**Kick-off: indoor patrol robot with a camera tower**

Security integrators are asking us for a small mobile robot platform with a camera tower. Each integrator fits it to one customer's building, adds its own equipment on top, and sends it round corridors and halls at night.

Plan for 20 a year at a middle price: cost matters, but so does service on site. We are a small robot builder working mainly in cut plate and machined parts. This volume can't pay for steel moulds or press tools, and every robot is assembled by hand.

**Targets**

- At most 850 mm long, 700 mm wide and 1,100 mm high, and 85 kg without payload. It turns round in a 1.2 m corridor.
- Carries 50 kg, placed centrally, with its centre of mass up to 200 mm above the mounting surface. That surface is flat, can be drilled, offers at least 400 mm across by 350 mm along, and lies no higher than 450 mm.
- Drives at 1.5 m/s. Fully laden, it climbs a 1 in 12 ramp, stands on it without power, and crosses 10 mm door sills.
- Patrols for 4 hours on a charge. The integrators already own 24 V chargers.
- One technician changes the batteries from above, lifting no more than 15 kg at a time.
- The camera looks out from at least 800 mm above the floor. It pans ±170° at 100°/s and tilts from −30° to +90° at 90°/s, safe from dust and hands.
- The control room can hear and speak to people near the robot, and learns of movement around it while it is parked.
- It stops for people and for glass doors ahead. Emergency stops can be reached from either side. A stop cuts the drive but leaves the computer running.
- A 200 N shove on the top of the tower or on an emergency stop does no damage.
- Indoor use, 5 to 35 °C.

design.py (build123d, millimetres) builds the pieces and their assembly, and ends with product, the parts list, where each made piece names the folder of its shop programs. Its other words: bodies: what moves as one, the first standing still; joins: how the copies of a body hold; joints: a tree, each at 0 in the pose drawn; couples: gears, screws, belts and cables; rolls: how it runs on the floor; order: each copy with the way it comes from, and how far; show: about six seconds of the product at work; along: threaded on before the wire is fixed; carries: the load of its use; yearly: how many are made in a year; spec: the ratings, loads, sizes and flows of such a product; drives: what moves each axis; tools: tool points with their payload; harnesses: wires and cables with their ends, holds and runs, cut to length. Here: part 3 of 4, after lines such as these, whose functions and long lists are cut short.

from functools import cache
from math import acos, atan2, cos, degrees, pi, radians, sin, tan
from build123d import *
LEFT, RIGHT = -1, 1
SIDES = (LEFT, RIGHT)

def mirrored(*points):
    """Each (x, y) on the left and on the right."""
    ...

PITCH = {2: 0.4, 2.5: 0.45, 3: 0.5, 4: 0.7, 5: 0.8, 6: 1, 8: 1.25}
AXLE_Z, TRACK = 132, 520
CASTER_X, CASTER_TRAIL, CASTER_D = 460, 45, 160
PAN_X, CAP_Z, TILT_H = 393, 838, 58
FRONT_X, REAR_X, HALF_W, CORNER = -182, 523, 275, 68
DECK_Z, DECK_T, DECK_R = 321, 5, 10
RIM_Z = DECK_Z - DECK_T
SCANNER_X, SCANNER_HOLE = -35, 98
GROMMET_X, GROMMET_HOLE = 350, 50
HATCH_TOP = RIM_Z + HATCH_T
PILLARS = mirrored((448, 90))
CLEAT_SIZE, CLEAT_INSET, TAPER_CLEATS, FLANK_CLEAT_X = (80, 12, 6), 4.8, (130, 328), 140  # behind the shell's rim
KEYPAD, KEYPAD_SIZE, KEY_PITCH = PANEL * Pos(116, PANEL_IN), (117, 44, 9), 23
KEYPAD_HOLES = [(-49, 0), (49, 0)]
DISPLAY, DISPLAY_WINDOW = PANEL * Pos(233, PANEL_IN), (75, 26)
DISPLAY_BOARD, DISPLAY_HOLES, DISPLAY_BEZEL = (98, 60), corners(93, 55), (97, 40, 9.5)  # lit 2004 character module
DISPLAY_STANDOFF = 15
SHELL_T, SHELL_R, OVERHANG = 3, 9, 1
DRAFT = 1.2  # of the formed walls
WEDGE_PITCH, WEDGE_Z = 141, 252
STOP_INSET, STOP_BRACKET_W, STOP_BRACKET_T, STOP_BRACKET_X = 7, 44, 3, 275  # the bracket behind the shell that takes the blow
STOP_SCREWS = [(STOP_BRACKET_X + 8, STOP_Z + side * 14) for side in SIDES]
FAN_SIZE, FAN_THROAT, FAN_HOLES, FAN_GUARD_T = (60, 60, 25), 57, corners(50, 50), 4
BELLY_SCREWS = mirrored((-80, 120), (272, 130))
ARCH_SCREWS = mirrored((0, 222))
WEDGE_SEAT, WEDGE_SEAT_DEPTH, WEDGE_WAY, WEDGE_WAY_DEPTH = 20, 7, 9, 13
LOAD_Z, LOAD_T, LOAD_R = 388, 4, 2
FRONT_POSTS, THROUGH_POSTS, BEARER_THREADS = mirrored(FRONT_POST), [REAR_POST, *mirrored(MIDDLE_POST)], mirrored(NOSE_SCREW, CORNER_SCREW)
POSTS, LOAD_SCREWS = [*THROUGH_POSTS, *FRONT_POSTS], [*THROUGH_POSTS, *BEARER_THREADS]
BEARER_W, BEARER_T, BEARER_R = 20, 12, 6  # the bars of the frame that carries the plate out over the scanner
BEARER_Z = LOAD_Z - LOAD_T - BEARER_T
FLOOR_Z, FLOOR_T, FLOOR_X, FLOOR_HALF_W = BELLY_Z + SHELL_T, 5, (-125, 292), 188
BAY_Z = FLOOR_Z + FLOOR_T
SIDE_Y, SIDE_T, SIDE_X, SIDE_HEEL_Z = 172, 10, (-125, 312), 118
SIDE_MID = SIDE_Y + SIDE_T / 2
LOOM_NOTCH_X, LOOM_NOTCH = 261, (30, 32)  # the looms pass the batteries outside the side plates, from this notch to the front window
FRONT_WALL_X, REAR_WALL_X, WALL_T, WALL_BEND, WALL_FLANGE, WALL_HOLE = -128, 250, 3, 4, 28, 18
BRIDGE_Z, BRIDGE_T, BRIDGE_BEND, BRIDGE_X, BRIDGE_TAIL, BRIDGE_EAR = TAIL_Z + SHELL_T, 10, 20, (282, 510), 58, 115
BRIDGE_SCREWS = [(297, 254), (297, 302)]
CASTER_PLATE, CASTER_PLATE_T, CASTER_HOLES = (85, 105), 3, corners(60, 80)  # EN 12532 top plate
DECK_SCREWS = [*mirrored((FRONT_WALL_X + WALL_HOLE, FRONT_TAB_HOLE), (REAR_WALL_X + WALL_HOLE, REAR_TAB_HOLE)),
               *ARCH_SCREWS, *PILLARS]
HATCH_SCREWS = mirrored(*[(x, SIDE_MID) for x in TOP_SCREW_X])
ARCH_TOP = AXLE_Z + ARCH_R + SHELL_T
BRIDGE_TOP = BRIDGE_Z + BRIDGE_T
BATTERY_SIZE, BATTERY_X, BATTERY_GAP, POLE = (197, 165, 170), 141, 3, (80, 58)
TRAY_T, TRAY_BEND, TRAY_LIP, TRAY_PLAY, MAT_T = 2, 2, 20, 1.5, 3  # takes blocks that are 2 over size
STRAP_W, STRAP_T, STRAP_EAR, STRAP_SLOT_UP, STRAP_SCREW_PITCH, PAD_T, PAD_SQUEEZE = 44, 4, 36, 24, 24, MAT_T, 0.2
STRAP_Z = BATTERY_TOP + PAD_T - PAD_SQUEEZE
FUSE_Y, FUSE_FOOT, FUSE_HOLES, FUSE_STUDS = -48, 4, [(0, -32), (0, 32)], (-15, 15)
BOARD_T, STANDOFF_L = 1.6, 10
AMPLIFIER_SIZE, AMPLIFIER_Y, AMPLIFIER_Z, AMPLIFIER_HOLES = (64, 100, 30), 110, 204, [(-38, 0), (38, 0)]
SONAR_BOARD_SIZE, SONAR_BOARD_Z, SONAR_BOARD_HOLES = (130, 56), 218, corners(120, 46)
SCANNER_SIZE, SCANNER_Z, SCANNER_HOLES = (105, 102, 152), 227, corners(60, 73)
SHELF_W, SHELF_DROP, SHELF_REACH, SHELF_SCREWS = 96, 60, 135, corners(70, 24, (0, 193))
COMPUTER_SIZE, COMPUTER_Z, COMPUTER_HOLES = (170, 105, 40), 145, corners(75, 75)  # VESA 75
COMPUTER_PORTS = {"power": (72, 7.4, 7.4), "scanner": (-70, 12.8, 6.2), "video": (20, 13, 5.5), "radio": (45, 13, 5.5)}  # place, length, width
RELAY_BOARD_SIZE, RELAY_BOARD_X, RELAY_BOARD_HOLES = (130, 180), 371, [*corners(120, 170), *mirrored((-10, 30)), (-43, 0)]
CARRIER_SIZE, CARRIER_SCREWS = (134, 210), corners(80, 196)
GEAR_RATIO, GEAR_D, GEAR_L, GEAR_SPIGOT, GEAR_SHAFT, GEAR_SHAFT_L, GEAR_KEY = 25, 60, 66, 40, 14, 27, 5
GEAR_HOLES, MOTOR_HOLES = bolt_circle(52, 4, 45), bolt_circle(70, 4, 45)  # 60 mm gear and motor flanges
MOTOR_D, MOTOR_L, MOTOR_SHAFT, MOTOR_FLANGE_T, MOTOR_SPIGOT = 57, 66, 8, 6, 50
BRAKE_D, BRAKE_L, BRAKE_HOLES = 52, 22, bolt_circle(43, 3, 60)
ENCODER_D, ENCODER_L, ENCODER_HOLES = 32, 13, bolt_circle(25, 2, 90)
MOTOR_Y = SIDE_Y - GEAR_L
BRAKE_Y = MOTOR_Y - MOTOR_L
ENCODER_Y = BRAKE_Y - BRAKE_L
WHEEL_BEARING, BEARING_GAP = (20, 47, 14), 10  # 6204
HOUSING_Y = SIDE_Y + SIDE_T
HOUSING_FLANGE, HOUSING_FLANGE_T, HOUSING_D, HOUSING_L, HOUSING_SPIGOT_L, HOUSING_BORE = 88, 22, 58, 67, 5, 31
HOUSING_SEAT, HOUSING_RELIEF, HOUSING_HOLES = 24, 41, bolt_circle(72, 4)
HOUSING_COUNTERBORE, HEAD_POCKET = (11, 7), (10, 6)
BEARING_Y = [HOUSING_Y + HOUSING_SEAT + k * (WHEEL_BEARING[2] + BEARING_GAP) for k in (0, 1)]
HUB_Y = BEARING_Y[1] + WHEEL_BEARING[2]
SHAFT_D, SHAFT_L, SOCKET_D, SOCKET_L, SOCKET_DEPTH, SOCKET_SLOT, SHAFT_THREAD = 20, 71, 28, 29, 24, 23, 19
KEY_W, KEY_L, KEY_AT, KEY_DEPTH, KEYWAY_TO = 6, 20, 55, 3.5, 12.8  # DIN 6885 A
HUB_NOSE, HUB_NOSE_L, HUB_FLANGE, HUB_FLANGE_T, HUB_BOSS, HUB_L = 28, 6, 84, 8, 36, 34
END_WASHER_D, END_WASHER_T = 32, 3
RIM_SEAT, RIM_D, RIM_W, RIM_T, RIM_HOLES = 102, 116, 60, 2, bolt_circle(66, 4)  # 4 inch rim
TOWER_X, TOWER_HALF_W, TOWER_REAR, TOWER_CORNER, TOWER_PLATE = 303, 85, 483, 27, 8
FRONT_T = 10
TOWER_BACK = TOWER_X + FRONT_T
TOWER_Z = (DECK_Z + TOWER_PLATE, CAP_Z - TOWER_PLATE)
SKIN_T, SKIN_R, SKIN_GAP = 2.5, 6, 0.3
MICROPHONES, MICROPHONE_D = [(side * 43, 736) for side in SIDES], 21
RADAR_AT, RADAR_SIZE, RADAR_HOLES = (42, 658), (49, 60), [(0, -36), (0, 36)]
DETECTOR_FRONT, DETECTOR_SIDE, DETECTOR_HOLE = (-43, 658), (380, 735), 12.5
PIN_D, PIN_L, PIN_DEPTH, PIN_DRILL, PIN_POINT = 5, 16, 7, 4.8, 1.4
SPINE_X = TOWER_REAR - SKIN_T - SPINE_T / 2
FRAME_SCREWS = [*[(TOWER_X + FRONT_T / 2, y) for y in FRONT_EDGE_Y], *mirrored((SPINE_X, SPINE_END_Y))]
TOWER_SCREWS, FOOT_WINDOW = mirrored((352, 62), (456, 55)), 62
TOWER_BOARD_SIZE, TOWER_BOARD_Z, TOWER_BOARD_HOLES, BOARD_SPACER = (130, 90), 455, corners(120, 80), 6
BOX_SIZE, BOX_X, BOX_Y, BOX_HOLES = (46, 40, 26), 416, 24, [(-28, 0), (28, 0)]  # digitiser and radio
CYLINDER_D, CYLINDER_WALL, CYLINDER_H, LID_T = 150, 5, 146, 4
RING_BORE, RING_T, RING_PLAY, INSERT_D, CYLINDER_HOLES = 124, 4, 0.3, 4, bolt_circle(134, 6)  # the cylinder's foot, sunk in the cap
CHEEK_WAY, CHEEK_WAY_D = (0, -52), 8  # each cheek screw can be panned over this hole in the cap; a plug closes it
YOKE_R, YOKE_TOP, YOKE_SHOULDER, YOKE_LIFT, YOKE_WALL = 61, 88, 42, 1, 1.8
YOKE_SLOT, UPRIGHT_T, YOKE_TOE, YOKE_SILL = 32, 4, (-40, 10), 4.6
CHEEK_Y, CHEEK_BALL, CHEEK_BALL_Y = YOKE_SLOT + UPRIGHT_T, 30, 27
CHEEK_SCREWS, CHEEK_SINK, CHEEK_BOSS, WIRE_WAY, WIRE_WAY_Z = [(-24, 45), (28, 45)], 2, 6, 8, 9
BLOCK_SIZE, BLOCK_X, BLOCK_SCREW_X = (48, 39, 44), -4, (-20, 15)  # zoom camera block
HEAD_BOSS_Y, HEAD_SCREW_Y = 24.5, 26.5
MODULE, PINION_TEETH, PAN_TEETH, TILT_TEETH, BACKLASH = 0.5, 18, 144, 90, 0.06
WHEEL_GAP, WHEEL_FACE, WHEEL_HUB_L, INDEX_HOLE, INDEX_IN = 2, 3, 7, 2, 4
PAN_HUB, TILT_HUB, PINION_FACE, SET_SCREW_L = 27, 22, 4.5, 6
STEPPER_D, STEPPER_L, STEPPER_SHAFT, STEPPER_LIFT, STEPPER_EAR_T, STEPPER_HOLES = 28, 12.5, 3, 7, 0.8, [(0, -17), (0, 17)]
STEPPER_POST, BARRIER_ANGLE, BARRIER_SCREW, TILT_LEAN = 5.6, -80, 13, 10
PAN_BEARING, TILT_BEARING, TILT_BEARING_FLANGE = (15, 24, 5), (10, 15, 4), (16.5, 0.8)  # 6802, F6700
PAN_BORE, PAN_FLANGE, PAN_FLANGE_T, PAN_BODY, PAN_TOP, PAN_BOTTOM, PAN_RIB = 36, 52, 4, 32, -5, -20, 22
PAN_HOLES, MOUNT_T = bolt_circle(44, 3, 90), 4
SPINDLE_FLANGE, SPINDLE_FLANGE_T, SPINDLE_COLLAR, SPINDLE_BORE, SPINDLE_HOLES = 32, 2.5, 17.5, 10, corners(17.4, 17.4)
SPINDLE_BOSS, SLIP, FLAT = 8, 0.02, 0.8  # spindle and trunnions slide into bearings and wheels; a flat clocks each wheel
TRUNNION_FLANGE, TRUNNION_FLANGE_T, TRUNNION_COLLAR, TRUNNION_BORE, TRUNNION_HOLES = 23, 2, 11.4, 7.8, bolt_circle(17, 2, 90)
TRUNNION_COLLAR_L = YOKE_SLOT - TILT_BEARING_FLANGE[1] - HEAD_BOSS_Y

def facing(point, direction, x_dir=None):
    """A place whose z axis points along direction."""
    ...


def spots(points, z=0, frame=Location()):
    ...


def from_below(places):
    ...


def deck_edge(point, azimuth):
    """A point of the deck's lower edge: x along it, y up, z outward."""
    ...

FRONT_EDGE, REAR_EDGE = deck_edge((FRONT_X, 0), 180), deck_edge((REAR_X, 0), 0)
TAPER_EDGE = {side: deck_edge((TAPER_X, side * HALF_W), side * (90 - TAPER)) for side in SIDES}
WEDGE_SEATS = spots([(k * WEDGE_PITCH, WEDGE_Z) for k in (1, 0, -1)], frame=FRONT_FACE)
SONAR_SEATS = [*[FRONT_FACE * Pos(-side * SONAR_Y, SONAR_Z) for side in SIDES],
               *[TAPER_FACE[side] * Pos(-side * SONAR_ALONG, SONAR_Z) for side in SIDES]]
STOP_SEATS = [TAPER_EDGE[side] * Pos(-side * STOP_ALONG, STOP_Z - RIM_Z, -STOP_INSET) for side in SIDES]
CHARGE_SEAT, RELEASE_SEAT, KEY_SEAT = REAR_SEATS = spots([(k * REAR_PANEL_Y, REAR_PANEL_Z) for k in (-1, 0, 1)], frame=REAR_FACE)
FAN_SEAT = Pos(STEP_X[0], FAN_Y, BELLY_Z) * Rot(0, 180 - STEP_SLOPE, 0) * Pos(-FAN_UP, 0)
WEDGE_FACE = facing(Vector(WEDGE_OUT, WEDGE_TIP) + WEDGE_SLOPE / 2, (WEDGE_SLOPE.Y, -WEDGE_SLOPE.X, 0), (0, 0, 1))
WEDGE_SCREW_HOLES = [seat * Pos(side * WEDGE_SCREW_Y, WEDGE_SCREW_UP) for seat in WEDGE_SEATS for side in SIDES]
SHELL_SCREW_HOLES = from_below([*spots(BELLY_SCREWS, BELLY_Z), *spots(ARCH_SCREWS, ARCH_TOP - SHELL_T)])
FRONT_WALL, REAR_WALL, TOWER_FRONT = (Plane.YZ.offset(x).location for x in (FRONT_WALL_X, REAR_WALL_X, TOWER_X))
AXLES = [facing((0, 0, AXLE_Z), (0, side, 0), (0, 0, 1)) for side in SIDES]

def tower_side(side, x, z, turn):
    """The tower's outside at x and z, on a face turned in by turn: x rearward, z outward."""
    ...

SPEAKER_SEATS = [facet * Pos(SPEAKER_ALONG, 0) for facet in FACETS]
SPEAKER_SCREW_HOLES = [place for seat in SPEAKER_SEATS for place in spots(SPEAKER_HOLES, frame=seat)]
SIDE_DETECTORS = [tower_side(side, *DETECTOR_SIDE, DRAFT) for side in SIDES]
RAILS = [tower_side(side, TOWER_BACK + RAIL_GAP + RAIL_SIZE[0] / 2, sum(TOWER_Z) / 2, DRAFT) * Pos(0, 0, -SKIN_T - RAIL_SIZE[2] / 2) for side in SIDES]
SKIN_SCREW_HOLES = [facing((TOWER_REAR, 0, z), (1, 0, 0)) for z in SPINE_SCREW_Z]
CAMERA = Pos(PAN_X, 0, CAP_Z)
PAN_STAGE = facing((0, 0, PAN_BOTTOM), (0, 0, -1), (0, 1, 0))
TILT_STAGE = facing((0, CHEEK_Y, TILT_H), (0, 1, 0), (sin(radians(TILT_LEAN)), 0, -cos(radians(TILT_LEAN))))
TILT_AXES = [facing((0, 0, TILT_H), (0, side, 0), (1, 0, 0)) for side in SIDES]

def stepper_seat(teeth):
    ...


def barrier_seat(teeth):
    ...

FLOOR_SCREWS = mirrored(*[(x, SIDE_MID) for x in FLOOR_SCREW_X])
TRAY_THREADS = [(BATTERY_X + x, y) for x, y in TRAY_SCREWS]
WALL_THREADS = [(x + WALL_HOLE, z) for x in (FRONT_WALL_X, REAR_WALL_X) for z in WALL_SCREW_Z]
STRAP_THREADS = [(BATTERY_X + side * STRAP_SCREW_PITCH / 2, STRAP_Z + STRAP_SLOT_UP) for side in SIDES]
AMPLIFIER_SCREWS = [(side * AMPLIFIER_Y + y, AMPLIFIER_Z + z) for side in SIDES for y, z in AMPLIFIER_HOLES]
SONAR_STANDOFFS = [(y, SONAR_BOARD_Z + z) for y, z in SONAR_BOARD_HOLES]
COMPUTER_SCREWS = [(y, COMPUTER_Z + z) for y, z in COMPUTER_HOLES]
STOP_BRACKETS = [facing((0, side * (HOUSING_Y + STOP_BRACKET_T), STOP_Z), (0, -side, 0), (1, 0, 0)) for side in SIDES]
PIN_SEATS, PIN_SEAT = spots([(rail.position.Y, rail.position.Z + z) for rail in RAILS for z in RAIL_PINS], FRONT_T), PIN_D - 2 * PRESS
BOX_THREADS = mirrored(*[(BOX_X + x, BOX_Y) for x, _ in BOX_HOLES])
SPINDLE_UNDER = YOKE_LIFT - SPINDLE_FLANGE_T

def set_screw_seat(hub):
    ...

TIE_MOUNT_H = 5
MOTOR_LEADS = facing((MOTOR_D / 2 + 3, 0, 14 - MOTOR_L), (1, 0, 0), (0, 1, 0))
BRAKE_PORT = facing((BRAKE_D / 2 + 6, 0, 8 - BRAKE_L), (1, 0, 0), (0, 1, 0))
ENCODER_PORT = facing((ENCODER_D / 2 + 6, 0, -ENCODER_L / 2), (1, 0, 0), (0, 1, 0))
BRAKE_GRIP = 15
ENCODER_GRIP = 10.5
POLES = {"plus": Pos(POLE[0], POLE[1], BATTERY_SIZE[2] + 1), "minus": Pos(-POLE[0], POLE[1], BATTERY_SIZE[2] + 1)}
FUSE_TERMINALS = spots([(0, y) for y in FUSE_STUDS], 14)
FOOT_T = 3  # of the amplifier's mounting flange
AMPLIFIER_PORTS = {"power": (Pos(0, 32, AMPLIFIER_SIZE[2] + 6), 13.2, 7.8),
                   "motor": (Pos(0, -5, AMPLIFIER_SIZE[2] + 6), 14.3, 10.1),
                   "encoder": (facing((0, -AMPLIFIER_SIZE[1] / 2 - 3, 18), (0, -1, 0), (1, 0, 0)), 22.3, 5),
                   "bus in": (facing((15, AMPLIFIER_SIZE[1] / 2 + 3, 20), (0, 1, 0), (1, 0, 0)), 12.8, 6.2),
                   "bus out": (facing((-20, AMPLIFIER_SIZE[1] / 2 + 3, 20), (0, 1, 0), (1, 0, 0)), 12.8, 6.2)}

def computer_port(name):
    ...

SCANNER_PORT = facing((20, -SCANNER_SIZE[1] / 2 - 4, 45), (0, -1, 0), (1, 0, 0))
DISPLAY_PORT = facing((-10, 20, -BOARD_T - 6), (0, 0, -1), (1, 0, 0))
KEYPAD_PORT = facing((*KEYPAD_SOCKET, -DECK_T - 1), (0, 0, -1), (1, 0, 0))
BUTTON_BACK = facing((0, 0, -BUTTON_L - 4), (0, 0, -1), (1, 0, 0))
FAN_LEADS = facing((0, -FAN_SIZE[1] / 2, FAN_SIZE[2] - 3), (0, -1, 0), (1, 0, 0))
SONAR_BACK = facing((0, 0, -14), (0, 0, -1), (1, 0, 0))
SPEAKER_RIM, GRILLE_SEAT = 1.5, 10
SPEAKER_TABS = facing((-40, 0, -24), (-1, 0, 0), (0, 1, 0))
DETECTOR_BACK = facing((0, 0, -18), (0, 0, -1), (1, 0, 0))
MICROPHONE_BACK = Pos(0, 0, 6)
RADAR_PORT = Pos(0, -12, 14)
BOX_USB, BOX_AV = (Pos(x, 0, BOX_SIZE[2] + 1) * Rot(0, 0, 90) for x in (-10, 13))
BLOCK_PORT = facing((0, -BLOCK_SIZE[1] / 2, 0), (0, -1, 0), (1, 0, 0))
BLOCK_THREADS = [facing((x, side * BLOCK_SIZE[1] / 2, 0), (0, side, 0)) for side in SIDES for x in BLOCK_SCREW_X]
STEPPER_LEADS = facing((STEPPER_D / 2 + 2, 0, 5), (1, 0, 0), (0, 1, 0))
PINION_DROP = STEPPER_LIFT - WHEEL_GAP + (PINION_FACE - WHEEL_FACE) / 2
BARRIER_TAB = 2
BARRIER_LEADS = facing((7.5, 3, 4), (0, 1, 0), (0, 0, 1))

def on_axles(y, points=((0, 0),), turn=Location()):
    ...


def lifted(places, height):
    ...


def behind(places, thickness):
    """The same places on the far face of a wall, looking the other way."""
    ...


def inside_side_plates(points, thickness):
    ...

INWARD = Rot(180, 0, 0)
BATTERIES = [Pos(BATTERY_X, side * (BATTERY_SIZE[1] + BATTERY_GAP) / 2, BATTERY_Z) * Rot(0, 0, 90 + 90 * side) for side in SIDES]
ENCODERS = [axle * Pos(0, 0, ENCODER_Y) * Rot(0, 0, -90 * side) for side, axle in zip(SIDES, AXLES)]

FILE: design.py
AMPLIFIERS = spots([(side * AMPLIFIER_Y, AMPLIFIER_Z) for side in SIDES], WALL_T, FRONT_WALL)
STRAP_TOP = STRAP_Z + STRAP_T
FUSE = Pos(BATTERY_X, FUSE_Y, STRAP_TOP)
SCANNER = Pos(SCANNER_X, 0, SCANNER_Z)
FAN = FAN_SEAT * Pos(0, 0, -SHELL_T) * INWARD
COMPUTER = REAR_WALL * Pos(0, COMPUTER_Z, WALL_T)
CARRIER = Pos(RELAY_BOARD_X, 0, BRIDGE_TOP)
RELAY_BOARD = CARRIER * Pos(0, 0, STANDOFF_L)
SONAR_BOARD = FRONT_WALL * Pos(0, SONAR_BOARD_Z, WALL_T - STANDOFF_L) * Rot(0, 180, 0)
TOWER_BOARD = TOWER_FRONT * Pos(0, TOWER_BOARD_Z, FRONT_T + BOARD_SPACER)
CASTER = Pos(CASTER_X, 0, BRIDGE_Z)
CASTER_HUB = (CASTER_X - CASTER_TRAIL, 0, CASTER_D / 2)
WEDGES = [seat * Rot(0, -90, 0) for seat in WEDGE_SEATS]
DISPLAY_SEAT, KEYPAD_SEAT = DISPLAY * Pos(0, 0, DECK_Z - DISPLAY_STANDOFF), KEYPAD * Pos(0, 0, DECK_Z)
DETECTORS = [TOWER_FRONT * Pos(*DETECTOR_FRONT) * Rot(0, 180, 0), *SIDE_DETECTORS]
RADAR = TOWER_FRONT * Pos(*RADAR_AT, FRONT_T)
DIGITISER, RADIO = spots(mirrored((BOX_X, BOX_Y)), TOWER_Z[0])
HEAD = CAMERA * Pos(0, 0, TILT_H)
STAGES = [(CAMERA * PAN_STAGE, PAN_TEETH), (CAMERA * TILT_STAGE, TILT_TEETH)]
STEPPERS = [stage * stepper_seat(teeth) for stage, teeth in STAGES]
BARRIERS = [stage * barrier_seat(teeth) for stage, teeth in STAGES]
WHEELS = [stage * Pos(0, 0, WHEEL_GAP) for stage, _ in STAGES]
TRUNNIONS = [CAMERA * axis * Pos(0, 0, HEAD_BOSS_Y) for axis in TILT_AXES]
PAN_BEARINGS = [CAMERA * Pos(0, 0, z) for z in (PAN_BOTTOM, PAN_TOP - PAN_BEARING[2])]
WHEEL_BEARINGS = [axle * Pos(0, 0, y) for axle in AXLES for y in BEARING_Y]
WASHER_T, LUG_T = {5: 1, 6: 1.6, 8: 1.6}, 1
CLEAT_EDGES = [*[FRONT_EDGE * Pos(k * WEDGE_PITCH, 0) for k in (-1, 0, 1)], REAR_EDGE,
               *[deck_edge((FLANK_CLEAT_X, side * HALF_W), side * 90) for side in SIDES],
               *[TAPER_EDGE[side] * Pos(-side * along, 0) for side in SIDES for along in TAPER_CLEATS]]

# Ring lugs, each with the copy that it is screwed to; the wire leaves along x
RING_LUGS = {"plus": ("Battery-1", BATTERIES[0] * POLES["plus"] * Rot(0, 0, 180)),
             "left link": ("Battery-1", BATTERIES[0] * POLES["minus"]),
             "right link": ("Battery-2", BATTERIES[1] * POLES["plus"] * Rot(0, 0, 180)),
             "minus": ("Battery-2", BATTERIES[1] * POLES["minus"] * Rot(0, 0, 180)),
             "fused": ("Fuse holder-1", FUSE * FUSE_TERMINALS[0]),
             "unfused": ("Fuse holder-1", FUSE * FUSE_TERMINALS[1])}

# Tie mounts, by the bundle that each holds
SIDE_NAMES = {LEFT: "Left", RIGHT: "Right"}
TIES_ON = {
    "Floor plate-1": {f"{name} encoder": Pos(-100, side * 62, BAY_Z) * Rot(0, 0, -side * 65) for side, name in SIDE_NAMES.items()},
    "Rear wall-1": {f"{name} {loom} wall": facing((REAR_WALL_X + WALL_T, side * 125, z), (1, 0, 0), (0, 1, 0))
                    for side, name in SIDE_NAMES.items() for loom, z in (("drive", 276), ("signal", 297))},
    **{f"Side plate-{n}": {f"{name} {loom} {end}": facing((x, side * HOUSING_Y, z), (0, side, 0), (1, 0, 0))
                           for loom, z in (("drive", 246), ("signal", 268)) for end, x in (("rear", 195), ("front", 80))}
       for n, (side, name) in enumerate(SIDE_NAMES.items(), 1)},
    "Deck-1": {"panel": Pos(388, -40, RIM_Z) * Rot(0, 0, 65) * INWARD},
    "Tower front-1": {name: facing((TOWER_BACK, y, z), (1, 0, 0), (0, 0, 1)) for name, y, z in (
        ("supply", 22, 372), ("camera low", 0, 560), ("camera high", 0, 640), ("pan low", 58, 604), ("pan high", 58, 760),
        ("front low", -24, 590), ("front high", -20, 695))}}
TIES = {name: place for ties in TIES_ON.values() for name, place in ties.items()}

PLACES = {
    "Floor plate": [Pos(0, 0, FLOOR_Z)],
    "Side plate": [Plane.XZ.offset(-side * SIDE_MID - SIDE_T / 2).location for side in SIDES],
    "Floor screw": from_below(spots(FLOOR_SCREWS, FLOOR_Z)),
    "Front wall": [FRONT_WALL],
    "Rear wall": [REAR_WALL],
    "Wall screw": inside_side_plates(WALL_THREADS, WALL_T),
    "Deck nut": from_below(spots(DECK_SCREWS[:4], RIM_Z - WALL_T)),
    "Front wall nut": from_below(spots([*AMPLIFIER_SCREWS, *SHELF_SCREWS], frame=FRONT_WALL)),
    "Caster bridge": [Pos(0, 0, BRIDGE_Z)],
    "Bridge washer": inside_side_plates(BRIDGE_SCREWS, BRIDGE_T),
    "Bridge screw": inside_side_plates(BRIDGE_SCREWS, BRIDGE_T + WASHER_T[8]),
    "Stop bracket": STOP_BRACKETS,
    "Stop bracket screw": behind(inside_side_plates(STOP_SCREWS, 0), SIDE_T + STOP_BRACKET_T),
    "Tail pillar": spots(PILLARS, BRIDGE_TOP),
    "Pillar screw": from_below(spots(PILLARS, BRIDGE_Z)),

    "Caster plate": [CASTER],
    "Caster fork": [CASTER],
    "Caster wheel": [facing(CASTER_HUB, (0, 1, 0))],
    "Caster screw": from_below(spots(CASTER_HOLES, -CASTER_PLATE_T, CASTER)),

    "Gear case": on_axles(SIDE_Y),
    "Gear output": on_axles(SIDE_Y),
    "Gear sun": on_axles(SIDE_Y),
    "Gear screw": on_axles(HOUSING_Y, GEAR_HOLES),
    "Motor stator": on_axles(MOTOR_Y),
    "Motor rotor": on_axles(MOTOR_Y),
    "Motor screw": on_axles(MOTOR_Y - MOTOR_FLANGE_T, MOTOR_HOLES, INWARD),
    "Brake body": on_axles(BRAKE_Y),
    "Brake disc": on_axles(BRAKE_Y),
    "Brake screw": on_axles(BRAKE_Y - BRAKE_GRIP, BRAKE_HOLES, INWARD),
    "Encoder body": ENCODERS,
    "Encoder disc": on_axles(ENCODER_Y),
    "Encoder screw": [place for encoder in ENCODERS for place in from_below(spots(ENCODER_HOLES, -ENCODER_GRIP, encoder))],
    "Bearing housing": on_axles(HOUSING_Y),
    "Housing screw": on_axles(HOUSING_Y + HOUSING_FLANGE_T - HOUSING_COUNTERBORE[1], HOUSING_HOLES),
    "Wheel bearing outer": WHEEL_BEARINGS,
    "Wheel bearing inner": WHEEL_BEARINGS,
    "Bearing spacer": on_axles(BEARING_Y[1] - BEARING_GAP),
    "Circlip": on_axles(HUB_Y),
    "Wheel shaft": on_axles(BEARING_Y[0]),
    "Hub key": on_axles(BEARING_Y[0] + KEY_AT, [(SHAFT_D / 2 - KEY_DEPTH, 0)]),
    "Wheel hub": on_axles(HUB_Y),
    "End washer": on_axles(HUB_Y + HUB_L),
    "Hub screw": on_axles(HUB_Y + HUB_L + END_WASHER_T),
    "Rim": on_axles(TRACK / 2),
    "Tyre": on_axles(TRACK / 2),
    "Rim washer": on_axles(TRACK / 2 + RIM_T, RIM_HOLES),
    "Rim screw": on_axles(TRACK / 2 + RIM_T + WASHER_T[6], RIM_HOLES),

    "Battery tray": [Pos(BATTERY_X, 0, BAY_Z)],
    "Battery tray screw": spots(TRAY_THREADS, BAY_Z + TRAY_T),
    "Battery mat": [Pos(BATTERY_X, 0, BAY_Z + TRAY_T)],
    "Battery": BATTERIES,
    "Strap pad": [Pos(BATTERY_X, 0, STRAP_Z - PAD_T)],
    "Battery strap": [Pos(BATTERY_X, 0, STRAP_Z)],
    "Strap screw": inside_side_plates(STRAP_THREADS, STRAP_T),
    "Fuse holder": [FUSE],
    "Fuse holder screw": spots(FUSE_HOLES, FUSE_FOOT, FUSE),
    "Terminal screw": lifted([place for _, place in RING_LUGS.values()], LUG_T),
    "Terminal cap": lifted([place for _, place in RING_LUGS.values()], LUG_T),
    "Amplifier": AMPLIFIERS,
    "Amplifier screw": spots(AMPLIFIER_SCREWS, WALL_T + FOOT_T, FRONT_WALL),
    "Scanner bracket": [FRONT_WALL * Pos(0, 0, WALL_T)],
    "Bracket screw": spots(SHELF_SCREWS, 2 * WALL_T, FRONT_WALL),
    "Laser scanner": [SCANNER],
    "Scanner screw": from_below(spots(SCANNER_HOLES, -WALL_T, SCANNER)),
    "Sonar standoff": from_below(spots(SONAR_STANDOFFS, WALL_T, FRONT_WALL)),
    "Sonar board": [SONAR_BOARD],
    "Sonar board screw": spots(SONAR_BOARD_HOLES, BOARD_T, SONAR_BOARD),
    "Computer": [COMPUTER],
    "Computer screw": from_below(spots(COMPUTER_SCREWS, frame=REAR_WALL)),
    "Electronics tray": [CARRIER],
    "Electronics tray screw": spots(CARRIER_SCREWS, TRAY_T, CARRIER),
    "Relay standoff": spots(RELAY_BOARD_HOLES, frame=CARRIER),
    "Relay board": [RELAY_BOARD],
    "Relay board screw": spots(RELAY_BOARD_HOLES, BOARD_T, RELAY_BOARD),
    "Tie mount": list(TIES.values()),

    "Body shell": [Location()],
    "Shell washer": SHELL_SCREW_HOLES[:len(BELLY_SCREWS)],
    "Shell screw": lifted(SHELL_SCREW_HOLES[:len(BELLY_SCREWS)], WASHER_T[5]),
    "Arch spacer": spots(ARCH_SCREWS, ARCH_TOP),
    "Arch screw": lifted(SHELL_SCREW_HOLES[len(BELLY_SCREWS):], 0.08),
    "Sensor wedge": WEDGES,
    "Transducer ring": [wedge * WEDGE_FACE * Pos(0, 0, -WEDGE_SEAT_DEPTH) for wedge in WEDGES],
    "Transducer": [wedge * WEDGE_FACE for wedge in WEDGES],
    "Wedge screw": behind(WEDGE_SCREW_HOLES, SHELL_T),
    "Flush sonar": SONAR_SEATS,
    "Sonar nut": behind(SONAR_SEATS, SHELL_T),
    "Stop switch": STOP_SEATS,
    "Stop knob": STOP_SEATS,
    "Key switch": [KEY_SEAT],
    "Release button": [RELEASE_SEAT],
    "Charging socket": [CHARGE_SEAT],
    "Panel nut": [*behind(STOP_SEATS, STOP_BRACKET_T), *behind(REAR_SEATS, SHELL_T)],
    "Fan": [FAN],
    "Fan guard": [FAN_SEAT],
    "Fan screw": spots(FAN_HOLES, FAN_GUARD_T, FAN_SEAT),
    "Fan nut": spots(FAN_HOLES, FAN_SIZE[2], FAN),

    "Deck": [Pos(0, 0, RIM_Z)],
    "Deck screw": spots(DECK_SCREWS, DECK_Z),
    "Rim cleat": [edge * Pos(0, -CLEAT_SIZE[1] / 2, -CLEAT_INSET - CLEAT_SIZE[2] / 2) for edge in CLEAT_EDGES],
    "Hatch": [Pos(0, 0, RIM_Z)],
    "Hatch screw": spots(HATCH_SCREWS, HATCH_TOP),
    "Tower nut": from_below(spots(TOWER_SCREWS, RIM_Z)),
    "Grommet": [Pos(GROMMET_X, 0, RIM_Z)],
    "Display standoff": from_below(spots(DISPLAY_HOLES, DECK_Z, DISPLAY)),
    "Display": [DISPLAY_SEAT],
    "Display screw": from_below(spots(DISPLAY_HOLES, -BOARD_T, DISPLAY_SEAT)),
    "Keypad": [KEYPAD_SEAT],
    "Keypad screw": from_below(spots(KEYPAD_HOLES, RIM_Z, KEYPAD)),
    "Load post": spots(POSTS, HATCH_TOP),
    "Post screw": from_below(spots(POSTS, RIM_Z)),
    "Load frame": [Pos(0, 0, BEARER_Z)],
    "Load frame screw": spots(FRONT_POSTS, BEARER_Z + BEARER_T),
    "Load plate": [Pos(0, 0, LOAD_Z - LOAD_T)],
    "Load plate screw": spots(THROUGH_POSTS, LOAD_Z),
    "Nose screw": spots(BEARER_THREADS, LOAD_Z),

    "Tower foot": [Pos(0, 0, DECK_Z)],
    "Tower screw": spots(TOWER_SCREWS, TOWER_Z[0]),
    "Tower front": [TOWER_FRONT],
    "Tower spine": [Pos(SPINE_X, 0)],
    "Foot screw": from_below(spots(FRAME_SCREWS, DECK_Z)),
    "Tower cap": [Pos(0, 0, TOWER_Z[1])],
    "Cap screw": spots(FRAME_SCREWS, CAP_Z),
    "Microphone": spots(MICROPHONES, FRONT_T, TOWER_FRONT),
    "Radar detector": [RADAR],
    "Radar screw": spots(RADAR_HOLES, 2, RADAR),
    "Motion detector": DETECTORS,
    "Detector nut": [*behind(DETECTORS[:1], FRONT_T), *behind(SIDE_DETECTORS, SKIN_T)],
    "Board spacer": spots(TOWER_BOARD_HOLES, -BOARD_SPACER, TOWER_BOARD),
    "Tower board": [TOWER_BOARD],
    "Tower board screw": spots(TOWER_BOARD_HOLES, BOARD_T, TOWER_BOARD),
    "Video digitiser": [DIGITISER],
    "Radio": [RADIO],
    "Box screw": spots(BOX_THREADS, TOWER_Z[0] + 2),
    "Tower shell": [Location()],
    "Shell rail": RAILS,
    "Shell pin": lifted([TOWER_FRONT * seat for seat in PIN_SEATS], -PIN_DEPTH),
    "Tower shell screw": SKIN_SCREW_HOLES,
    "Speaker": SPEAKER_SEATS,
    "Speaker grille": SPEAKER_SEATS,
    "Speaker screw": lifted(SPEAKER_SCREW_HOLES, GRILLE_SEAT),
    "Speaker nut": behind(SPEAKER_SCREW_HOLES, SKIN_T),
    "Clear cylinder": [CAMERA],
    "Cylinder lid": [CAMERA * Pos(0, 0, CYLINDER_H)],
    "Cylinder ring": [CAMERA * Pos(0, 0, -RING_T)],
    "Cylinder insert": spots(CYLINDER_HOLES, frame=CAMERA),
    "Cylinder screw": from_below(spots(CYLINDER_HOLES, -TOWER_PLATE, CAMERA)),
    "Cap plug": spots([CHEEK_WAY], -TOWER_PLATE, CAMERA),

    "Pan housing": [CAMERA],
    "Pan mount": [CAMERA],
    "Pan housing screw": from_below(spots(PAN_HOLES, PAN_BOTTOM + MOUNT_T, CAMERA)),
    "Pan bearing outer": PAN_BEARINGS,
    "Pan bearing inner": PAN_BEARINGS,
    "Pan spindle": [CAMERA],
    "Spindle screw": from_below(spots(SPINDLE_HOLES, SPINDLE_UNDER, CAMERA)),
    "Pan wheel": WHEELS[:1],
    "Tilt wheel": WHEELS[1:],
    "Set screw": [wheel * set_screw_seat(bore + 2 * (SET_SCREW_L - FLAT - SLIP)) for wheel, bore in zip(WHEELS, (PAN_BEARING[0], TILT_BEARING[0]))],
    "Stepper case": STEPPERS,
    "Stepper rotor": STEPPERS,
    "Pinion": [stepper * Pos(0, 0, -PINION_DROP) * Rot(0, 0, 180 / PINION_TEETH) for stepper in STEPPERS],
    "Stepper screw": [place for stepper in STEPPERS for place in spots(STEPPER_HOLES, STEPPER_EAR_T, stepper)],
    "Light barrier": BARRIERS,
    "Barrier screw": [barrier * Pos(BARRIER_SCREW, 0, BARRIER_TAB) for barrier in BARRIERS],
    "Yoke left": [CAMERA],
    "Yoke right": [CAMERA],
    "Cheek left": [CAMERA],
    "Cheek right": [CAMERA],
    "Cheek screw": from_below(spots(mirrored(*CHEEK_SCREWS), YOKE_LIFT + CHEEK_SINK, CAMERA)),
    "Tilt bearing outer": lifted(TRUNNIONS, TRUNNION_COLLAR_L),
    "Tilt bearing inner": lifted(TRUNNIONS, TRUNNION_COLLAR_L),
    "Wire bush": [CAMERA * facing((0, side * YOKE_SLOT, WIRE_WAY_Z), (0, side, 0)) for side in SIDES],
    "Cable trunnion": TRUNNIONS[:1],
    "Drive trunnion": TRUNNIONS[1:],
    "Trunnion screw": [place for pin in TRUNNIONS for place in from_below(spots(TRUNNION_HOLES, -TRUNNION_FLANGE_T, pin))],
    "Head left": [HEAD],
    "Head right": [HEAD],
    "Camera block": [HEAD],
    "Head screw": lifted([HEAD * place for place in BLOCK_THREADS], HEAD_SCREW_Y - BLOCK_SIZE[1] / 2),
}


def placed(name, piece):
    return [place * piece for place in PLACES[name]]


def every(*names):
    """The names of all copies of these pieces."""
    return [f"{name}-{k + 1}" for name in names for k in range(len(PLACES[name]))]


def half_of(number, *names):
    """The first or the second half of each piece's copies: left and right, or pan and tilt."""
    return [copy for name in names for k, copy in enumerate(every(name)) if 2 * k // len(PLACES[name]) == number - 1]


def place_of(copy):
    name, _, number = copy.rpartition("-")
    return PLACES[name][int(number) - 1]


def tie_mount(name):
    return f"Tie mount-{list(TIES).index(name) + 1}"


def mounts_on(copy):
    return [tie_mount(name) for name in TIES_ON[copy]]


def point_of(place):
    return [round(value, 2) for value in place.position]


def axis_of(place, axis="z_dir"):
    return [round(value, 5) + 0 for value in getattr(Plane(place), axis)]


# ---------------------------------------------------------------- wiring, all of it
#
# Rails
#   BAT     24 V 30 A    two batteries in series, the 30 A fuse on the strap, relay board J1; charged through J11 (7.5 A fuse)
#   DRIVE   24 V 15 A    for each amplifier: BAT through its fuse and its own pole of K2 and K3 (stop channels), precharged and clamped
#   KEY     24 V 2 A     BAT through a fuse: key switch, K1's coil, brakes
#   BRAKE   24 V 0.6 A   KEY through K4 and K5 (stop channels), or through the release button, which works with the robot off
#   PC24    24 V 3 A     after K1: computer
#   +24V    24 V 3 A     after K1: amplifier logic, scanner, sonar board, fan, converters
#   +12V    12 V 2 A     relay board U3: tower and rear sonars; 1 A from sonar board U3: front sonars
#   +5V     5 V 1 A      a converter on each board: logic, display, detectors, light barriers
# The CAN bus joins all boards and amplifiers; it is terminated in the computer and in the left amplifier.
# A dual TVS guards it at each of the boards' bus sockets: relay board J4, J5, J7, sonar board J1, J2, tower board J1.
# Units, with their driver or input and their harness
#   wheel motors             their amplifier's bridge                      Left and Right motor
#   wheel brakes             relay board J13, J14                          Left and Right drive
#   wheel encoders           their amplifier's encoder input               Left and Right encoder
#   stop buttons             coils of K2 to K5, which cut DRIVE and BRAKE  Left and Right stop
#   key, release button      relay board J10                               Key and release
#   fan                      relay board J15                               Fan
#   rear sonars              relay board J8, J9                            Left and Right stop
#   front sonars             sonar board J3 to J7                          Sonar 1 to 5
#   scanner                  J6, where its outputs feed the stop channels; computer RS-422    Scanner
#   display, keypad          relay board J12                               Panel
#   pan stepper, barrier     tower board A1, J3                            Pan
#   tilt stepper, barrier    tower board A2, J2                            Camera
#   camera block             tower board J2, and on to the digitiser       Camera, Video and sound
#   microphones, radar, front detector    tower board J4                   Front sensors
#   speakers, side detectors              tower board U6, U7, J5, J7       Left and Right speaker


def on_unit(copy, by, port, **more):
    place = place_of(copy) * port
    return {"on": copy, "by": by, "at": point_of(place), "out": axis_of(place), "row": axis_of(place, "x_dir"), **more}


def lug(name):
    copy, place = RING_LUGS[name]
    return {"on": copy, "by": "ring M6", "at": point_of(place), "out": axis_of(place, "x_dir"), "row": axis_of(place)}


def on_board(name, ref, **more):
    return {"board": f"{name} board-1", "ref": ref, **more}


def on_amplifier(side, port, by):
    return on_unit(on_side("Amplifier", side), by, AMPLIFIER_PORTS[port][0])


def on_side(name, side, before=0):
    return f"{name}-{before + 1 + SIDES.index(side)}"


def tie(name, bundle):
    return {"tie": tie_mount(name), "at": point_of(TIES[name] * Pos(0, 0, TIE_MOUNT_H + bundle / 2)), "along": axis_of(TIES[name], "x_dir")}


def past_batteries(side, loom, bundle):
    return {hold: tie(f"{SIDE_NAMES[side]} {loom} {hold}", bundle) for hold in ("wall", "rear", "front")}


def drive_way(side):
    through_notch = [[LOOM_NOTCH_X + 2, side * (SIDE_MID + way * 13), 292] for way in SIDES]
    return ["wall", 155, *through_notch, [240, side * 202, 268], "rear", 120, "front"]


def signal_way(side):
    return ["wall", 145, [LOOM_NOTCH_X, side * SIDE_MID, 304], [238, side * 196, 290], "rear", 120, "front"]


def wires(start, first, finish, size, cores, first_there=1):
    """Wires of one size from pin first of start onward; each core is (net, colour, amps)."""
    return [[net, f"{start}.{first + k}", f"{finish}.{first_there + k}", f"{size} {colour}", amps] for k, (net, colour, amps) in enumerate(cores)]


def supply(net, amps):
    return [(net, "red", amps), ("GND", "black", amps)]


def signals(*nets, amps=0.01):
    return [(net, colour, amps) for net, colour in zip(nets, ("yellow", "green", "white", "blue", "grey", "orange", "violet", "brown"))]


def pairs(*nets, amps=0.01):
    return [core for signal in signals(*nets, amps=amps) for core in (signal, ("GND", "black", amps))]


def sensor(rail, net):
    return [*supply(rail, 0.02), *signals(net)]


def bus(rail, amps):
    return [*supply(rail, amps), *signals("CANH", "CANL")]


def coils(axis):
    return signals(*[f"{axis}{k}" for k in (1, 2, 3, 4)], amps=0.25)


def harness(name, after, ends, runs, cores, holds=None, cover=None):
    return {"name": name, "after": after, "ends": ends, "holds": holds or {}, "wires": cores,
            "runs": [{"via": run, "cover": cover} if cover and isinstance(run, list) else run for run in runs]}


def lead(name, after, start, finish, way, size, cores, holds=None, cover="twisted"):
    """A harness from one end to one other, pin for pin."""
    return harness(name, after, {"a": start, "b": finish}, [["a", *way, "b"]], wires("a", 1, "b", size, cores), holds, cover)


def cable(name, after, start, finish, way, holds=None, **kind):
    return {"name": name, "after": after, "ends": {"a": start, "b": finish}, "holds": holds or {}, "runs": [["a", *way, "b"]],
            "cables": [{"from": "a", "to": "b", **kind}]}


BARE_CHASSIS, OPEN_BODY, OPEN_TOWER = "Electronics tray screw-1", "Strap screw-1", "Cap screw-1"


def motor_lead(side):
    return lead(f"{SIDE_NAMES[side]} motor", BARE_CHASSIS, on_amplifier(side, "motor", "Mini-Fit 2x3"),
                on_unit(on_side("Motor stator", side), "lead", MOTOR_LEADS, pitch=3.5), [125, [-25, side * 85, 200]],
                "AWG16", [("U", "brown", 8), ("V", "black", 8), ("W", "grey", 8)], cover="sleeve")


def encoder_cable(side, to_tie, to_encoder):
    name = f"{SIDE_NAMES[side]} encoder"
    cores = [*supply("+5V", 0.08), *signals("A", "/A", "B", "/B", "INDEX", "HALL_U", "HALL_V", "HALL_W")]
    return cable(name, "Amplifier screw-1", on_amplifier(side, "encoder", "JST PH 10"),
                 on_unit(on_side("Encoder body", side), "JST GH 10", ENCODER_PORT), [to_tie, "tie", to_encoder], {"tie": tie(name, 4.5)},
                 kind="10x0.08 screened cable", d=4.5, cores=[[net, str(pin), str(pin), colour, amps] for pin, (net, colour, amps) in enumerate(cores, 1)])


def drive_harness(side, power_ref, brake_ref):
    """It crosses the side plate in a braided sleeve, bent to stand clear of the notch's edges."""
    name = SIDE_NAMES[side]
    return harness(f"{name} drive", OPEN_BODY,
                   {"power": on_board("Relay", power_ref, keyed="label"), "amplifier": on_amplifier(side, "power", "Mega-Fit 2x1"),
                    "lift": on_board("Relay", brake_ref, keyed="label"), "brake": on_unit(on_side("Brake body", side), "JST XH 2", BRAKE_PORT)},
                   [["power", 185, [370, side * 55, 280], [290, side * 98, 278], "wall"],
                    {"via": drive_way(side), "cover": "braid", "dressed": True},
                    ["front", 195, [15, side * 172, 238], [-30, side * 120, 236], "amplifier"],
                    ["lift", 110, [315, side * 88, 258], [275, side * 100, 268], "wall"],
                    ["front", 245, [28, side * 172, 225], [15, side * 110, 190], [8, side * 50, 195], "brake"]],
                   [*wires("power", 1, "amplifier", "2.5 mm2", supply(f"DRIVE_{name[0]}", 8)), *wires("lift", 1, "brake", "AWG22", supply("BRAKE", 0.3))],
                   past_batteries(side, "drive", 8), "twisted")


def stop_harness(side, ref, channels, to_stop, to_sonar):
    return harness(f"{SIDE_NAMES[side]} stop", OPEN_BODY,
                   {"board": on_board("Relay", ref), "stop": on_unit(on_side("Stop switch", side), "JST XH 4", BUTTON_BACK),
                    "sonar": on_unit(on_side("Flush sonar", side, 2), "lead", SONAR_BACK, pitch=1.5)},
                   [["board", to_stop, [350, side * 100, 258], [320, side * 120, 261], "stop"], ["board", to_sonar, [380, side * 100, 265], "sonar"]],
                   [*wires("board", 1, "stop", "AWG24", signals(*channels, amps=0.1)),
                    *wires("board", 5, "sonar", "AWG26", sensor("+12V", f"ECHO_{SIDE_NAMES[side][0]}"))], cover="twisted")


def sonar_lead(number, copy, length):
    if copy.startswith("Flush"):
        back = on_unit(copy, "lead", SONAR_BACK, pitch=1.5)
    else:
        back = on_unit(copy, "lead", Pos(0, 0, -WEDGE_SEAT_DEPTH), pitch=1.1, out=[1, 0, 0])
    y, socket_y = back["at"][1], 22 * (3 - number)
    return lead(f"Sonar {number}", "Shell screw-1", on_board("Sonar", f"J{number + 2}", keyed="label"), back,
                [length, [-162, socket_y + (y - socket_y) / 4, 246], [-152, y - (y - socket_y) / 6, 266]], "AWG26", sensor("+12V", f"ECHO{number}"))


def usb_cable(name, port, copy, y, length):
    return cable(name, OPEN_TOWER, on_unit("Computer-1", "USB-A", computer_port(port), after=OPEN_BODY), on_unit(copy, "USB-B", BOX_USB),
                 [length, [295, COMPUTER_PORTS[port][0] - 5, 252], [GROMMET_X - 5, y, 290], [GROMMET_X + 2, y, DECK_Z], [GROMMET_X + 2, y, 385], [379, 2 * y, 420]],
                 kind="USB cable", d=4, amps=0.5)


def speaker_harness(side, ref, to_tape, to_speaker, between, to_detector):
    letter = SIDE_NAMES[side][0]
    tapes = {name: {"by": "tape", "on": "Tower shell-1", "at": point_of(tower_side(side, x, z, DRAFT) * Pos(0, 0, -SKIN_T - 1.8)), "along": [0, 0, 1]}
             for name, x, z in (("low", 327, 535), ("high", 327, 675))}
    return harness(f"{SIDE_NAMES[side]} speaker", "Detector nut-3",
                   {"board": on_board("Tower", ref), "speaker": on_unit(on_side("Speaker", side), "spade 4.8", SPEAKER_TABS, pitch=10),
                    "detector": on_unit(on_side("Motion detector", side, 1), "JST PH 3", DETECTOR_BACK)},
                   [["board", to_tape, [360, side * 66, 488], "low", to_speaker, [328, side * 66, 570], "speaker"],
                    ["low", between, "high", to_detector, [360, side * 52, 735], "detector"]],
                   [*wires("board", 1, "speaker", "AWG24", pairs(f"SPEAKER_{letter}", amps=0.3)),
                    *wires("board", 3, "detector", "AWG26", sensor("+5V", f"MOTION_{letter}"))], tapes)


def in_camera(x, y, z):
    return point_of(CAMERA * Pos(x, y, z))


def stage_ends(number):
    return {"stepper": on_unit(f"Stepper case-{number}", "lead", STEPPER_LEADS, pitch=1.2),
            "barrier": on_unit(f"Light barrier-{number}", "lead", BARRIER_LEADS, pitch=1.2)}


HARNESSES = [
    lead("Battery link", OPEN_BODY, lug("left link"), lug("right link"), [85, [98, 0, 260]], "6 mm2", [("MIDDLE", "blue", 20)], cover=None),
    lead("Fuse lead", OPEN_BODY, lug("plus"), lug("unfused"), [65], "6 mm2", [("UNFUSED", "red", 20)], cover=None),
    harness("Battery cable", OPEN_BODY, {"board": on_board("Relay", "J1", out=[0, 0, 1]), "fuse": lug("fused"), "minus": lug("minus")},
            [["board", 205, [290, -62, 282], "fuse"], ["board", 155, [300, -35, 268], "minus"]],
            [["BAT", "board.1", "fuse.1", "6 mm2 red", 20], ["GND", "board.2", "minus.1", "6 mm2 black", 20]]),
    drive_harness(LEFT, "J2", "J13"),
    drive_harness(RIGHT, "J3", "J14"),
    motor_lead(LEFT),
    motor_lead(RIGHT),
    encoder_cable(LEFT, 90, 115),
    encoder_cable(RIGHT, 90, 115),
    lead("Bus", OPEN_BODY, on_board("Relay", "J4", keyed="label"), on_amplifier(RIGHT, "bus in", "JST XH 4"),
         [145, [335, 85, 270], [285, 100, 296], *signal_way(RIGHT), 225, [10, 172, 264], [-75, 130, 285]], "AWG22", bus("+24V", 1), past_batteries(RIGHT, "signal", 3.8)),
    lead("Bus to the sonar board", BARE_CHASSIS, on_amplifier(RIGHT, "bus out", "JST XH 4"), on_board("Sonar", "J1"),
         [145, [-122, 92, 282], [-142, 92, 255], [-162, 75, 220]], "AWG22", bus("+24V", 0.6)),
    lead("Bus to the left amplifier", BARE_CHASSIS, on_amplifier(LEFT, "bus in", "JST XH 4"), on_board("Sonar", "J2"),
         [145, [-122, -95, 282], [-142, -92, 255], [-162, -75, 220]], "AWG22", bus("+24V", 0.4)),
    sonar_lead(1, "Transducer-3", 145),
    sonar_lead(2, "Flush sonar-2", 85),
    sonar_lead(3, "Transducer-2", 90),
    sonar_lead(4, "Flush sonar-1", 85),
    sonar_lead(5, "Transducer-1", 145),
    stop_harness(LEFT, "J8", ("FIELD_A", "STOP_A1", "FIELD_B", "STOP_B1"), 125, 90),
    stop_harness(RIGHT, "J9", ("STOP_A1", "STOP_A2", "STOP_B1", "STOP_B2"), 125, 90),
    harness("Key and release", OPEN_BODY,
            {"board": on_board("Relay", "J10"), "key": on_unit("Key switch-1", "JST XH 2", BUTTON_BACK),
             "release": on_unit("Release button-1", "JST XH 3", BUTTON_BACK)},
            [["board", 85, [445, 32, 262], "key"], ["board", 85, [445, 8, 262], "release"]],
            [*wires("board", 1, "key", "AWG24", signals("KEY", "KEYED")), *wires("board", 3, "release", "AWG24", signals("KEY", "BRAKE", amps=0.6))],
            cover="twisted"),
    lead("Charge", OPEN_BODY, on_board("Relay", "J11"), on_unit("Charging socket-1", "JST VH 2", BUTTON_BACK),
         [75, [440, -43, 265]], "AWG18", supply("CHARGE", 6)),
    lead("Fan", OPEN_BODY, on_board("Relay", "J15"), on_unit("Fan-1", "lead", FAN_LEADS, pitch=1.5),
         [170, [358, 112, 240], [340, 145, 205]], "AWG24", supply("+24V", 0.1)),
    lead("Computer", BARE_CHASSIS, on_board("Relay", "J5"), on_unit("Computer-1", "Micro-Fit 2x2", computer_port("power")),
         [85, [304, 70, 251], [280, 72, 230]], "AWG22", bus("PC24", 1.5)),

    harness("Scanner", OPEN_BODY,
            {"scanner": on_unit("Laser scanner-1", "Micro-Fit 2x4", SCANNER_PORT), "board": on_board("Relay", "J6", keyed="label"),
             "computer": on_unit("Computer-1", "JST XH 4", computer_port("scanner"), keyed="label")},
            [["board", 145, [335, -85, 270], [285, -100, 296], *signal_way(LEFT), 195, [15, -172, 264], [-15, -110, 270], "scanner"],
             ["computer", 135, [272, -80, 270], "wall"]],
            [*wires("scanner", 1, "board", "AWG24", [*supply("+24V", 0.55), *signals("FIELD_A", "FIELD_B", amps=0.1)]),
             *wires("scanner", 5, "computer", "AWG24", signals("TX+", "TX-", "RX+", "RX-"))],
            past_batteries(LEFT, "signal", 4.8), "twisted"),
    harness("Panel", tie_mount("panel"),
            {"board": on_board("Relay", "J12"), "display": on_unit("Display-1", "JST PH 6", DISPLAY_PORT, keyed="label"),
             "keypad": on_unit("Keypad-1", "JST PH 5", KEYPAD_PORT)},
            [["board", 150, [365, -35, 292], [395, -15, 298], "tie", 100, [358, -92, 280], "display"], ["tie", 175, [350, -85, 290], [305, -138, 288], "keypad"]],
            [*wires("board", 1, "display", "AWG26", [*supply("+5V", 0.15), *signals("SELECT", "MOSI", "SCK"), ("GND", "black", 0.01)]),
             *wires("board", 7, "keypad", "AWG26", [*signals("KEY1", "KEY2", "KEY3", "KEY4"), ("GND", "black", 0.01)])],
            {"tie": tie("panel", 4.5)}, "braid"),
    lead("Tower supply", OPEN_TOWER, on_board("Relay", "J7", after=OPEN_BODY), on_board("Tower", "J1"),
         [195, [345, 50, 275], [GROMMET_X - 10, 8, DECK_Z], "tie", 70, [345, 34, 405]], "AWG22", bus("+12V", 1), {"tie": tie("supply", 3.8)}),
    usb_cable("Digitiser USB", "video", "Video digitiser-1", -8, 315),
    usb_cable("Radio USB", "radio", "Radio-1", 8, 320),
    lead("Video and sound", OPEN_TOWER, on_board("Tower", "J6"), on_unit("Video digitiser-1", "JST PH 6", BOX_AV),
         [145, [400, -42, 412]], "AWG26", pairs("VIDEO", "MIC", "AUDIO")),
    harness("Camera", "Barrier screw-2",
            {"board": on_board("Tower", "J2", fitted_in_place=True), "camera": on_unit("Camera block-1", "JST SH 6", BLOCK_PORT, after="Camera block-1"),
             **stage_ends(2)},
            [{"via": ["board", 90, [345, 0, 510], "low", 85, "high", 230, [345, 0, 700], in_camera(0, 0, -65), in_camera(0, 0, -20), "fork"], "cover": "braid"},
             ["fork", 40, "left", 80, in_camera(0, -48, 35), in_camera(0, -CHEEK_Y - 3, TILT_H), "camera"],
             ["fork", 40, "right", 18, "stepper"],
             ["right", 70, in_camera(9, 45, 8), in_camera(23, 42, 18), "barrier"]],
            [*wires("board", 1, "camera", "AWG28 PTFE", [*supply("+12V", 0.2), *pairs("VIDEO"), ("CAM_TX", "green", 0.01), ("CAM_RX", "white", 0.01)]),
             *wires("board", 7, "stepper", "AWG28 PTFE", coils("TILT")), *wires("board", 11, "barrier", "AWG28 PTFE", sensor("+5V", "TILT_ZERO"))],
            {"low": tie("camera low", 4), "high": tie("camera high", 4), "fork": {"at": in_camera(0, 0, 2), "along": [0, 0, 1]},
             **{name.lower(): {"by": on_side("Wire bush", side), "at": in_camera(0, side * (CHEEK_Y + 2), WIRE_WAY_Z), "along": [0, 1, 0]}
                for side, name in SIDE_NAMES.items()}}),
    harness("Pan", OPEN_TOWER, {"board": on_board("Tower", "J3"), **stage_ends(1)},
            [{"via": ["board", 130, [340, 48, 510], "low", 164, [327, 60, 660], "high"], "cover": "braid"},
             ["high", 110, [365, 66, 803], "stepper"], ["high", 100, [350, 38, 806], "barrier"]],
            [*wires("board", 1, "stepper", "AWG28", coils("PAN")), *wires("board", 5, "barrier", "AWG28", sensor("+5V", "PAN_ZERO"))],
            {"low": tie("pan low", 3.4), "high": tie("pan high", 3.4)}),
    harness("Front sensors", "Box screw-1",
            {"board": on_board("Tower", "J4"), "detector": on_unit("Motion detector-1", "JST PH 3", DETECTOR_BACK),
             "radar": on_unit("Radar detector-1", "JST PH 3", RADAR_PORT),
             **{name.lower(): on_unit(on_side("Microphone", side), "JST PH 2", MICROPHONE_BACK, keyed="label") for side, name in SIDE_NAMES.items()}},
            [["board", 115, [343, -25, 510], "low", 110, "high", 70, [338, -32, 728], "left"], ["high", 100, [338, 20, 732], "right"],
             ["low", 90, [338, -38, 645], "detector"], ["low", 110, [345, 20, 630], "radar"]],
            [*wires("board", 1, "left", "AWG26", pairs("MIC_L")), *wires("board", 3, "right", "AWG26", pairs("MIC_R")),
             *wires("board", 5, "detector", "AWG26", sensor("+5V", "MOTION_F")), *wires("board", 8, "radar", "AWG26", sensor("+5V", "RADAR"))],
            {"low": tie("front low", 3.8), "high": tie("front high", 2.4)}, "twisted"),
    speaker_harness(LEFT, "J5", 105, 70, 145, 110),
    speaker_harness(RIGHT, "J7", 105, 70, 145, 110),
]


# ---------------------------------------------------------------- parts list

PLATE, SHEET, BRASS = "aluminium 6061-T6", "aluminium 5052-H32", "brass C360"
BARE, SATIN, BLUE, PALE, BLACK = "aluminium", "#d6d5c6 anodised aluminium", "#1a6fd0 paint", "#d9dfdd paint", "black plastic"
CASTER_UNIT = "swivel plate castor 160 x 40, rubber tread, double ball race, 135 kg"
GEAR_UNIT = "planetary gearbox 60 mm, two stages, 25:1, 40 Nm"
MOTOR_UNIT = "brushless servo motor 24 V 150 W, 3000 rpm, 0.48 Nm rated, 1.1 Nm peak"
BRAKE_UNIT = "spring-applied brake 24 V 7 W, 0.5 Nm"
ENCODER_UNIT = "optical encoder 500 lines with commutation tracks, 5 V"
WHEEL_BEARING_UNIT = "ball bearing 6204-2RS C3, 20 x 47 x 14"  # the wider clearance, as both rings are pressed
WHEEL_UNIT = "pneumatic wheel 3.00-4 with tube, on a welded steel rim"
STOP_UNIT = "emergency stop button 22 mm, two normally closed contacts, 24 V 2 A"
STEPPER_UNIT = "flat hybrid stepper motor 28 mm, bipolar, 0.25 A, 1.8 degrees, 15 mNm running, 22 mNm holding"
TILT_BEARING_UNIT = "flanged ball bearing F6700 10 x 15 x 4"


def made(folder, material, finish):
    return {"folder": folder, "material": material, "finish": finish}


def bought(name, grams=None, finish=None, material=None, threads=None):
    facts = {"bought": name, "grams": grams, "finish": finish, "material": material, "threads": threads}
    return {key: value for key, value in facts.items() if value}


def holes(places, thread, depth):
    return [{"male": False, "d": thread, "pitch": PITCH[thread], "from": point_of(place), "to": point_of(place * Pos(0, 0, -depth))} for place in places]


def barrel(thread, length):
    return [{"male": True, "d": thread, "pitch": 1, "from": [0, 0, 0], "to": [0, 0, -length]}]


def panel_nut(thread):
    return bought(f"nickel-plated panel nut M{thread} x 1", 4, "steel", "brass", [{"male": False, "d": thread, "pitch": 1, "from": [0, 0, 0], "to": [0, 0, 4]}])


PIECES = {
    "Floor plate": made("floor_plate", PLATE, BARE),
    "Side plate": made("side_plate", PLATE, BARE),
    "Floor screw": bought("ISO10642 M5x16"),
    "Front wall": made("front_wall", SHEET, BARE),
    "Rear wall": made("rear_wall", SHEET, BARE),
    "Wall screw": bought("ISO4762 M5x12"),
    "Deck nut": bought("CLINCH M5"),
    "Front wall nut": bought("CLINCH M4"),
    "Caster bridge": made("caster_bridge", "structural steel S355", "zinc steel"),
    "Bridge washer": bought("ISO7089 M8"),
    "Bridge screw": bought("ISO7380 M8x20"),
    "Stop bracket": made("stop_bracket", "mild steel S235", "zinc steel"),
    "Stop bracket screw": bought("ISO7380 M5x12"),
    "Tail pillar": made("tail_pillar", PLATE, BARE),
    "Pillar screw": bought("ISO10642 M5x20"),
    "Caster plate": bought(CASTER_UNIT, 350, "zinc steel", "steel"),
    "Caster fork": bought(CASTER_UNIT, 600, "zinc steel", "steel"),
    "Caster wheel": bought(CASTER_UNIT, 700, "dark grey rubber"),
    "Caster screw": bought("ISO4762 M8x12", finish="zinc steel"),
    "Gear case": bought(GEAR_UNIT, 680, "blackened steel", "steel", [*holes(spots(GEAR_HOLES), 5, 10), *holes(from_below(spots(MOTOR_HOLES, -GEAR_L)), 4, 10)]),
    "Gear output": bought(GEAR_UNIT, 380, "steel", "steel"),
    "Gear sun": bought(GEAR_UNIT, 40, "steel", "steel"),
    "Gear screw": bought("ISO4762 M5x18"),
    "Motor stator": bought(MOTOR_UNIT, 720, "black paint", "steel", holes(from_below(spots(BRAKE_HOLES, -MOTOR_L)), 3, 7)),
    "Motor rotor": bought(MOTOR_UNIT, 240, "steel", "steel"),
    "Motor screw": bought("ISO4762 M4x14"),
    "Brake body": bought(BRAKE_UNIT, 250, "zinc steel", "steel", holes(from_below(spots(ENCODER_HOLES, -BRAKE_L, Rot(0, 0, 90))), 2.5, 7)),
    "Brake disc": bought(BRAKE_UNIT, 30, "steel", "steel"),
    "Brake screw": bought("ISO4762 M3x20"),
    "Encoder body": bought(ENCODER_UNIT, 15, BLACK),
    "Encoder disc": bought(ENCODER_UNIT, 3, BARE),
    "Encoder screw": bought("ISO4762 M2.5x16"),
    "Bearing housing": made("bearing_housing", PLATE, BARE),
    "Housing screw": bought("ISO4762 M6x25", finish="zinc steel"),
    "Wheel bearing outer": bought(WHEEL_BEARING_UNIT, finish="steel", material="steel"),
    "Wheel bearing inner": bought(WHEEL_BEARING_UNIT, finish="steel", material="steel"),
    "Bearing spacer": made("bearing_spacer", "steel C45", "blackened steel"),
    "Circlip": {**bought("circlip DIN 472 47 x 1.75", 6, "blackened steel", "spring steel"), "flexible": True},
    "Wheel shaft": made("wheel_shaft", "steel C45", "blackened steel"),
    "Hub key": bought("parallel key DIN 6885 A 6 x 6 x 20", 5, "steel", "steel"),
    "Wheel hub": made("wheel_hub", "steel C45", "zinc steel"),
    "End washer": made("end_washer", "steel C45", "zinc steel"),
    "Hub screw": bought("ISO7380 M8x20", finish="zinc steel"),
    "Rim": bought(WHEEL_UNIT, 520, "zinc steel", "steel"),
    "Tyre": bought(WHEEL_UNIT, 900, "#8d9aa3 rubber"),
    "Rim washer": bought("ISO7089 M6"),
    "Rim screw": bought("ISO7380 M6x12", finish="zinc steel"),
    "Battery tray": made("battery_tray", SHEET, BARE),
    "Battery tray screw": bought("ISO7380 M4x6"),
    "Battery mat": made("battery_mat", "rubber EPDM", "black rubber"),
    "Battery": bought("sealed lead battery 12 V 40 Ah, 197 x 165 x 170, M6 terminals, carrying handle in the lid", 13200, "dark grey plastic", None, holes(POLES.values(), 6, 12)),
    "Strap pad": made("strap_pad", "rubber EPDM", "black rubber"),
    "Battery strap": made("battery_strap", SHEET, BARE),
    "Strap screw": bought("ISO4762 M5x12"),
    "Fuse holder": bought("MIDI fuse holder with 30 A 58 V fuse, M6 terminals", 35, BLACK, None, holes(FUSE_TERMINALS, 6, 11)),
    "Fuse holder screw": bought("ISO7380 M4x8"),
    "Terminal screw": bought("ISO4762 M6x10", finish="zinc steel"),
    "Terminal cap": bought("push-on rubber cap for an M6 battery terminal", 2, "black rubber", "rubber"),
    "Amplifier": bought("digital servo amplifier 24 V, 10 A rated, 20 A peak, CAN with terminator switch, overvoltage trip", 260, "dark grey paint", "aluminium"),
    "Amplifier screw": bought("ISO4762 M4x10"),
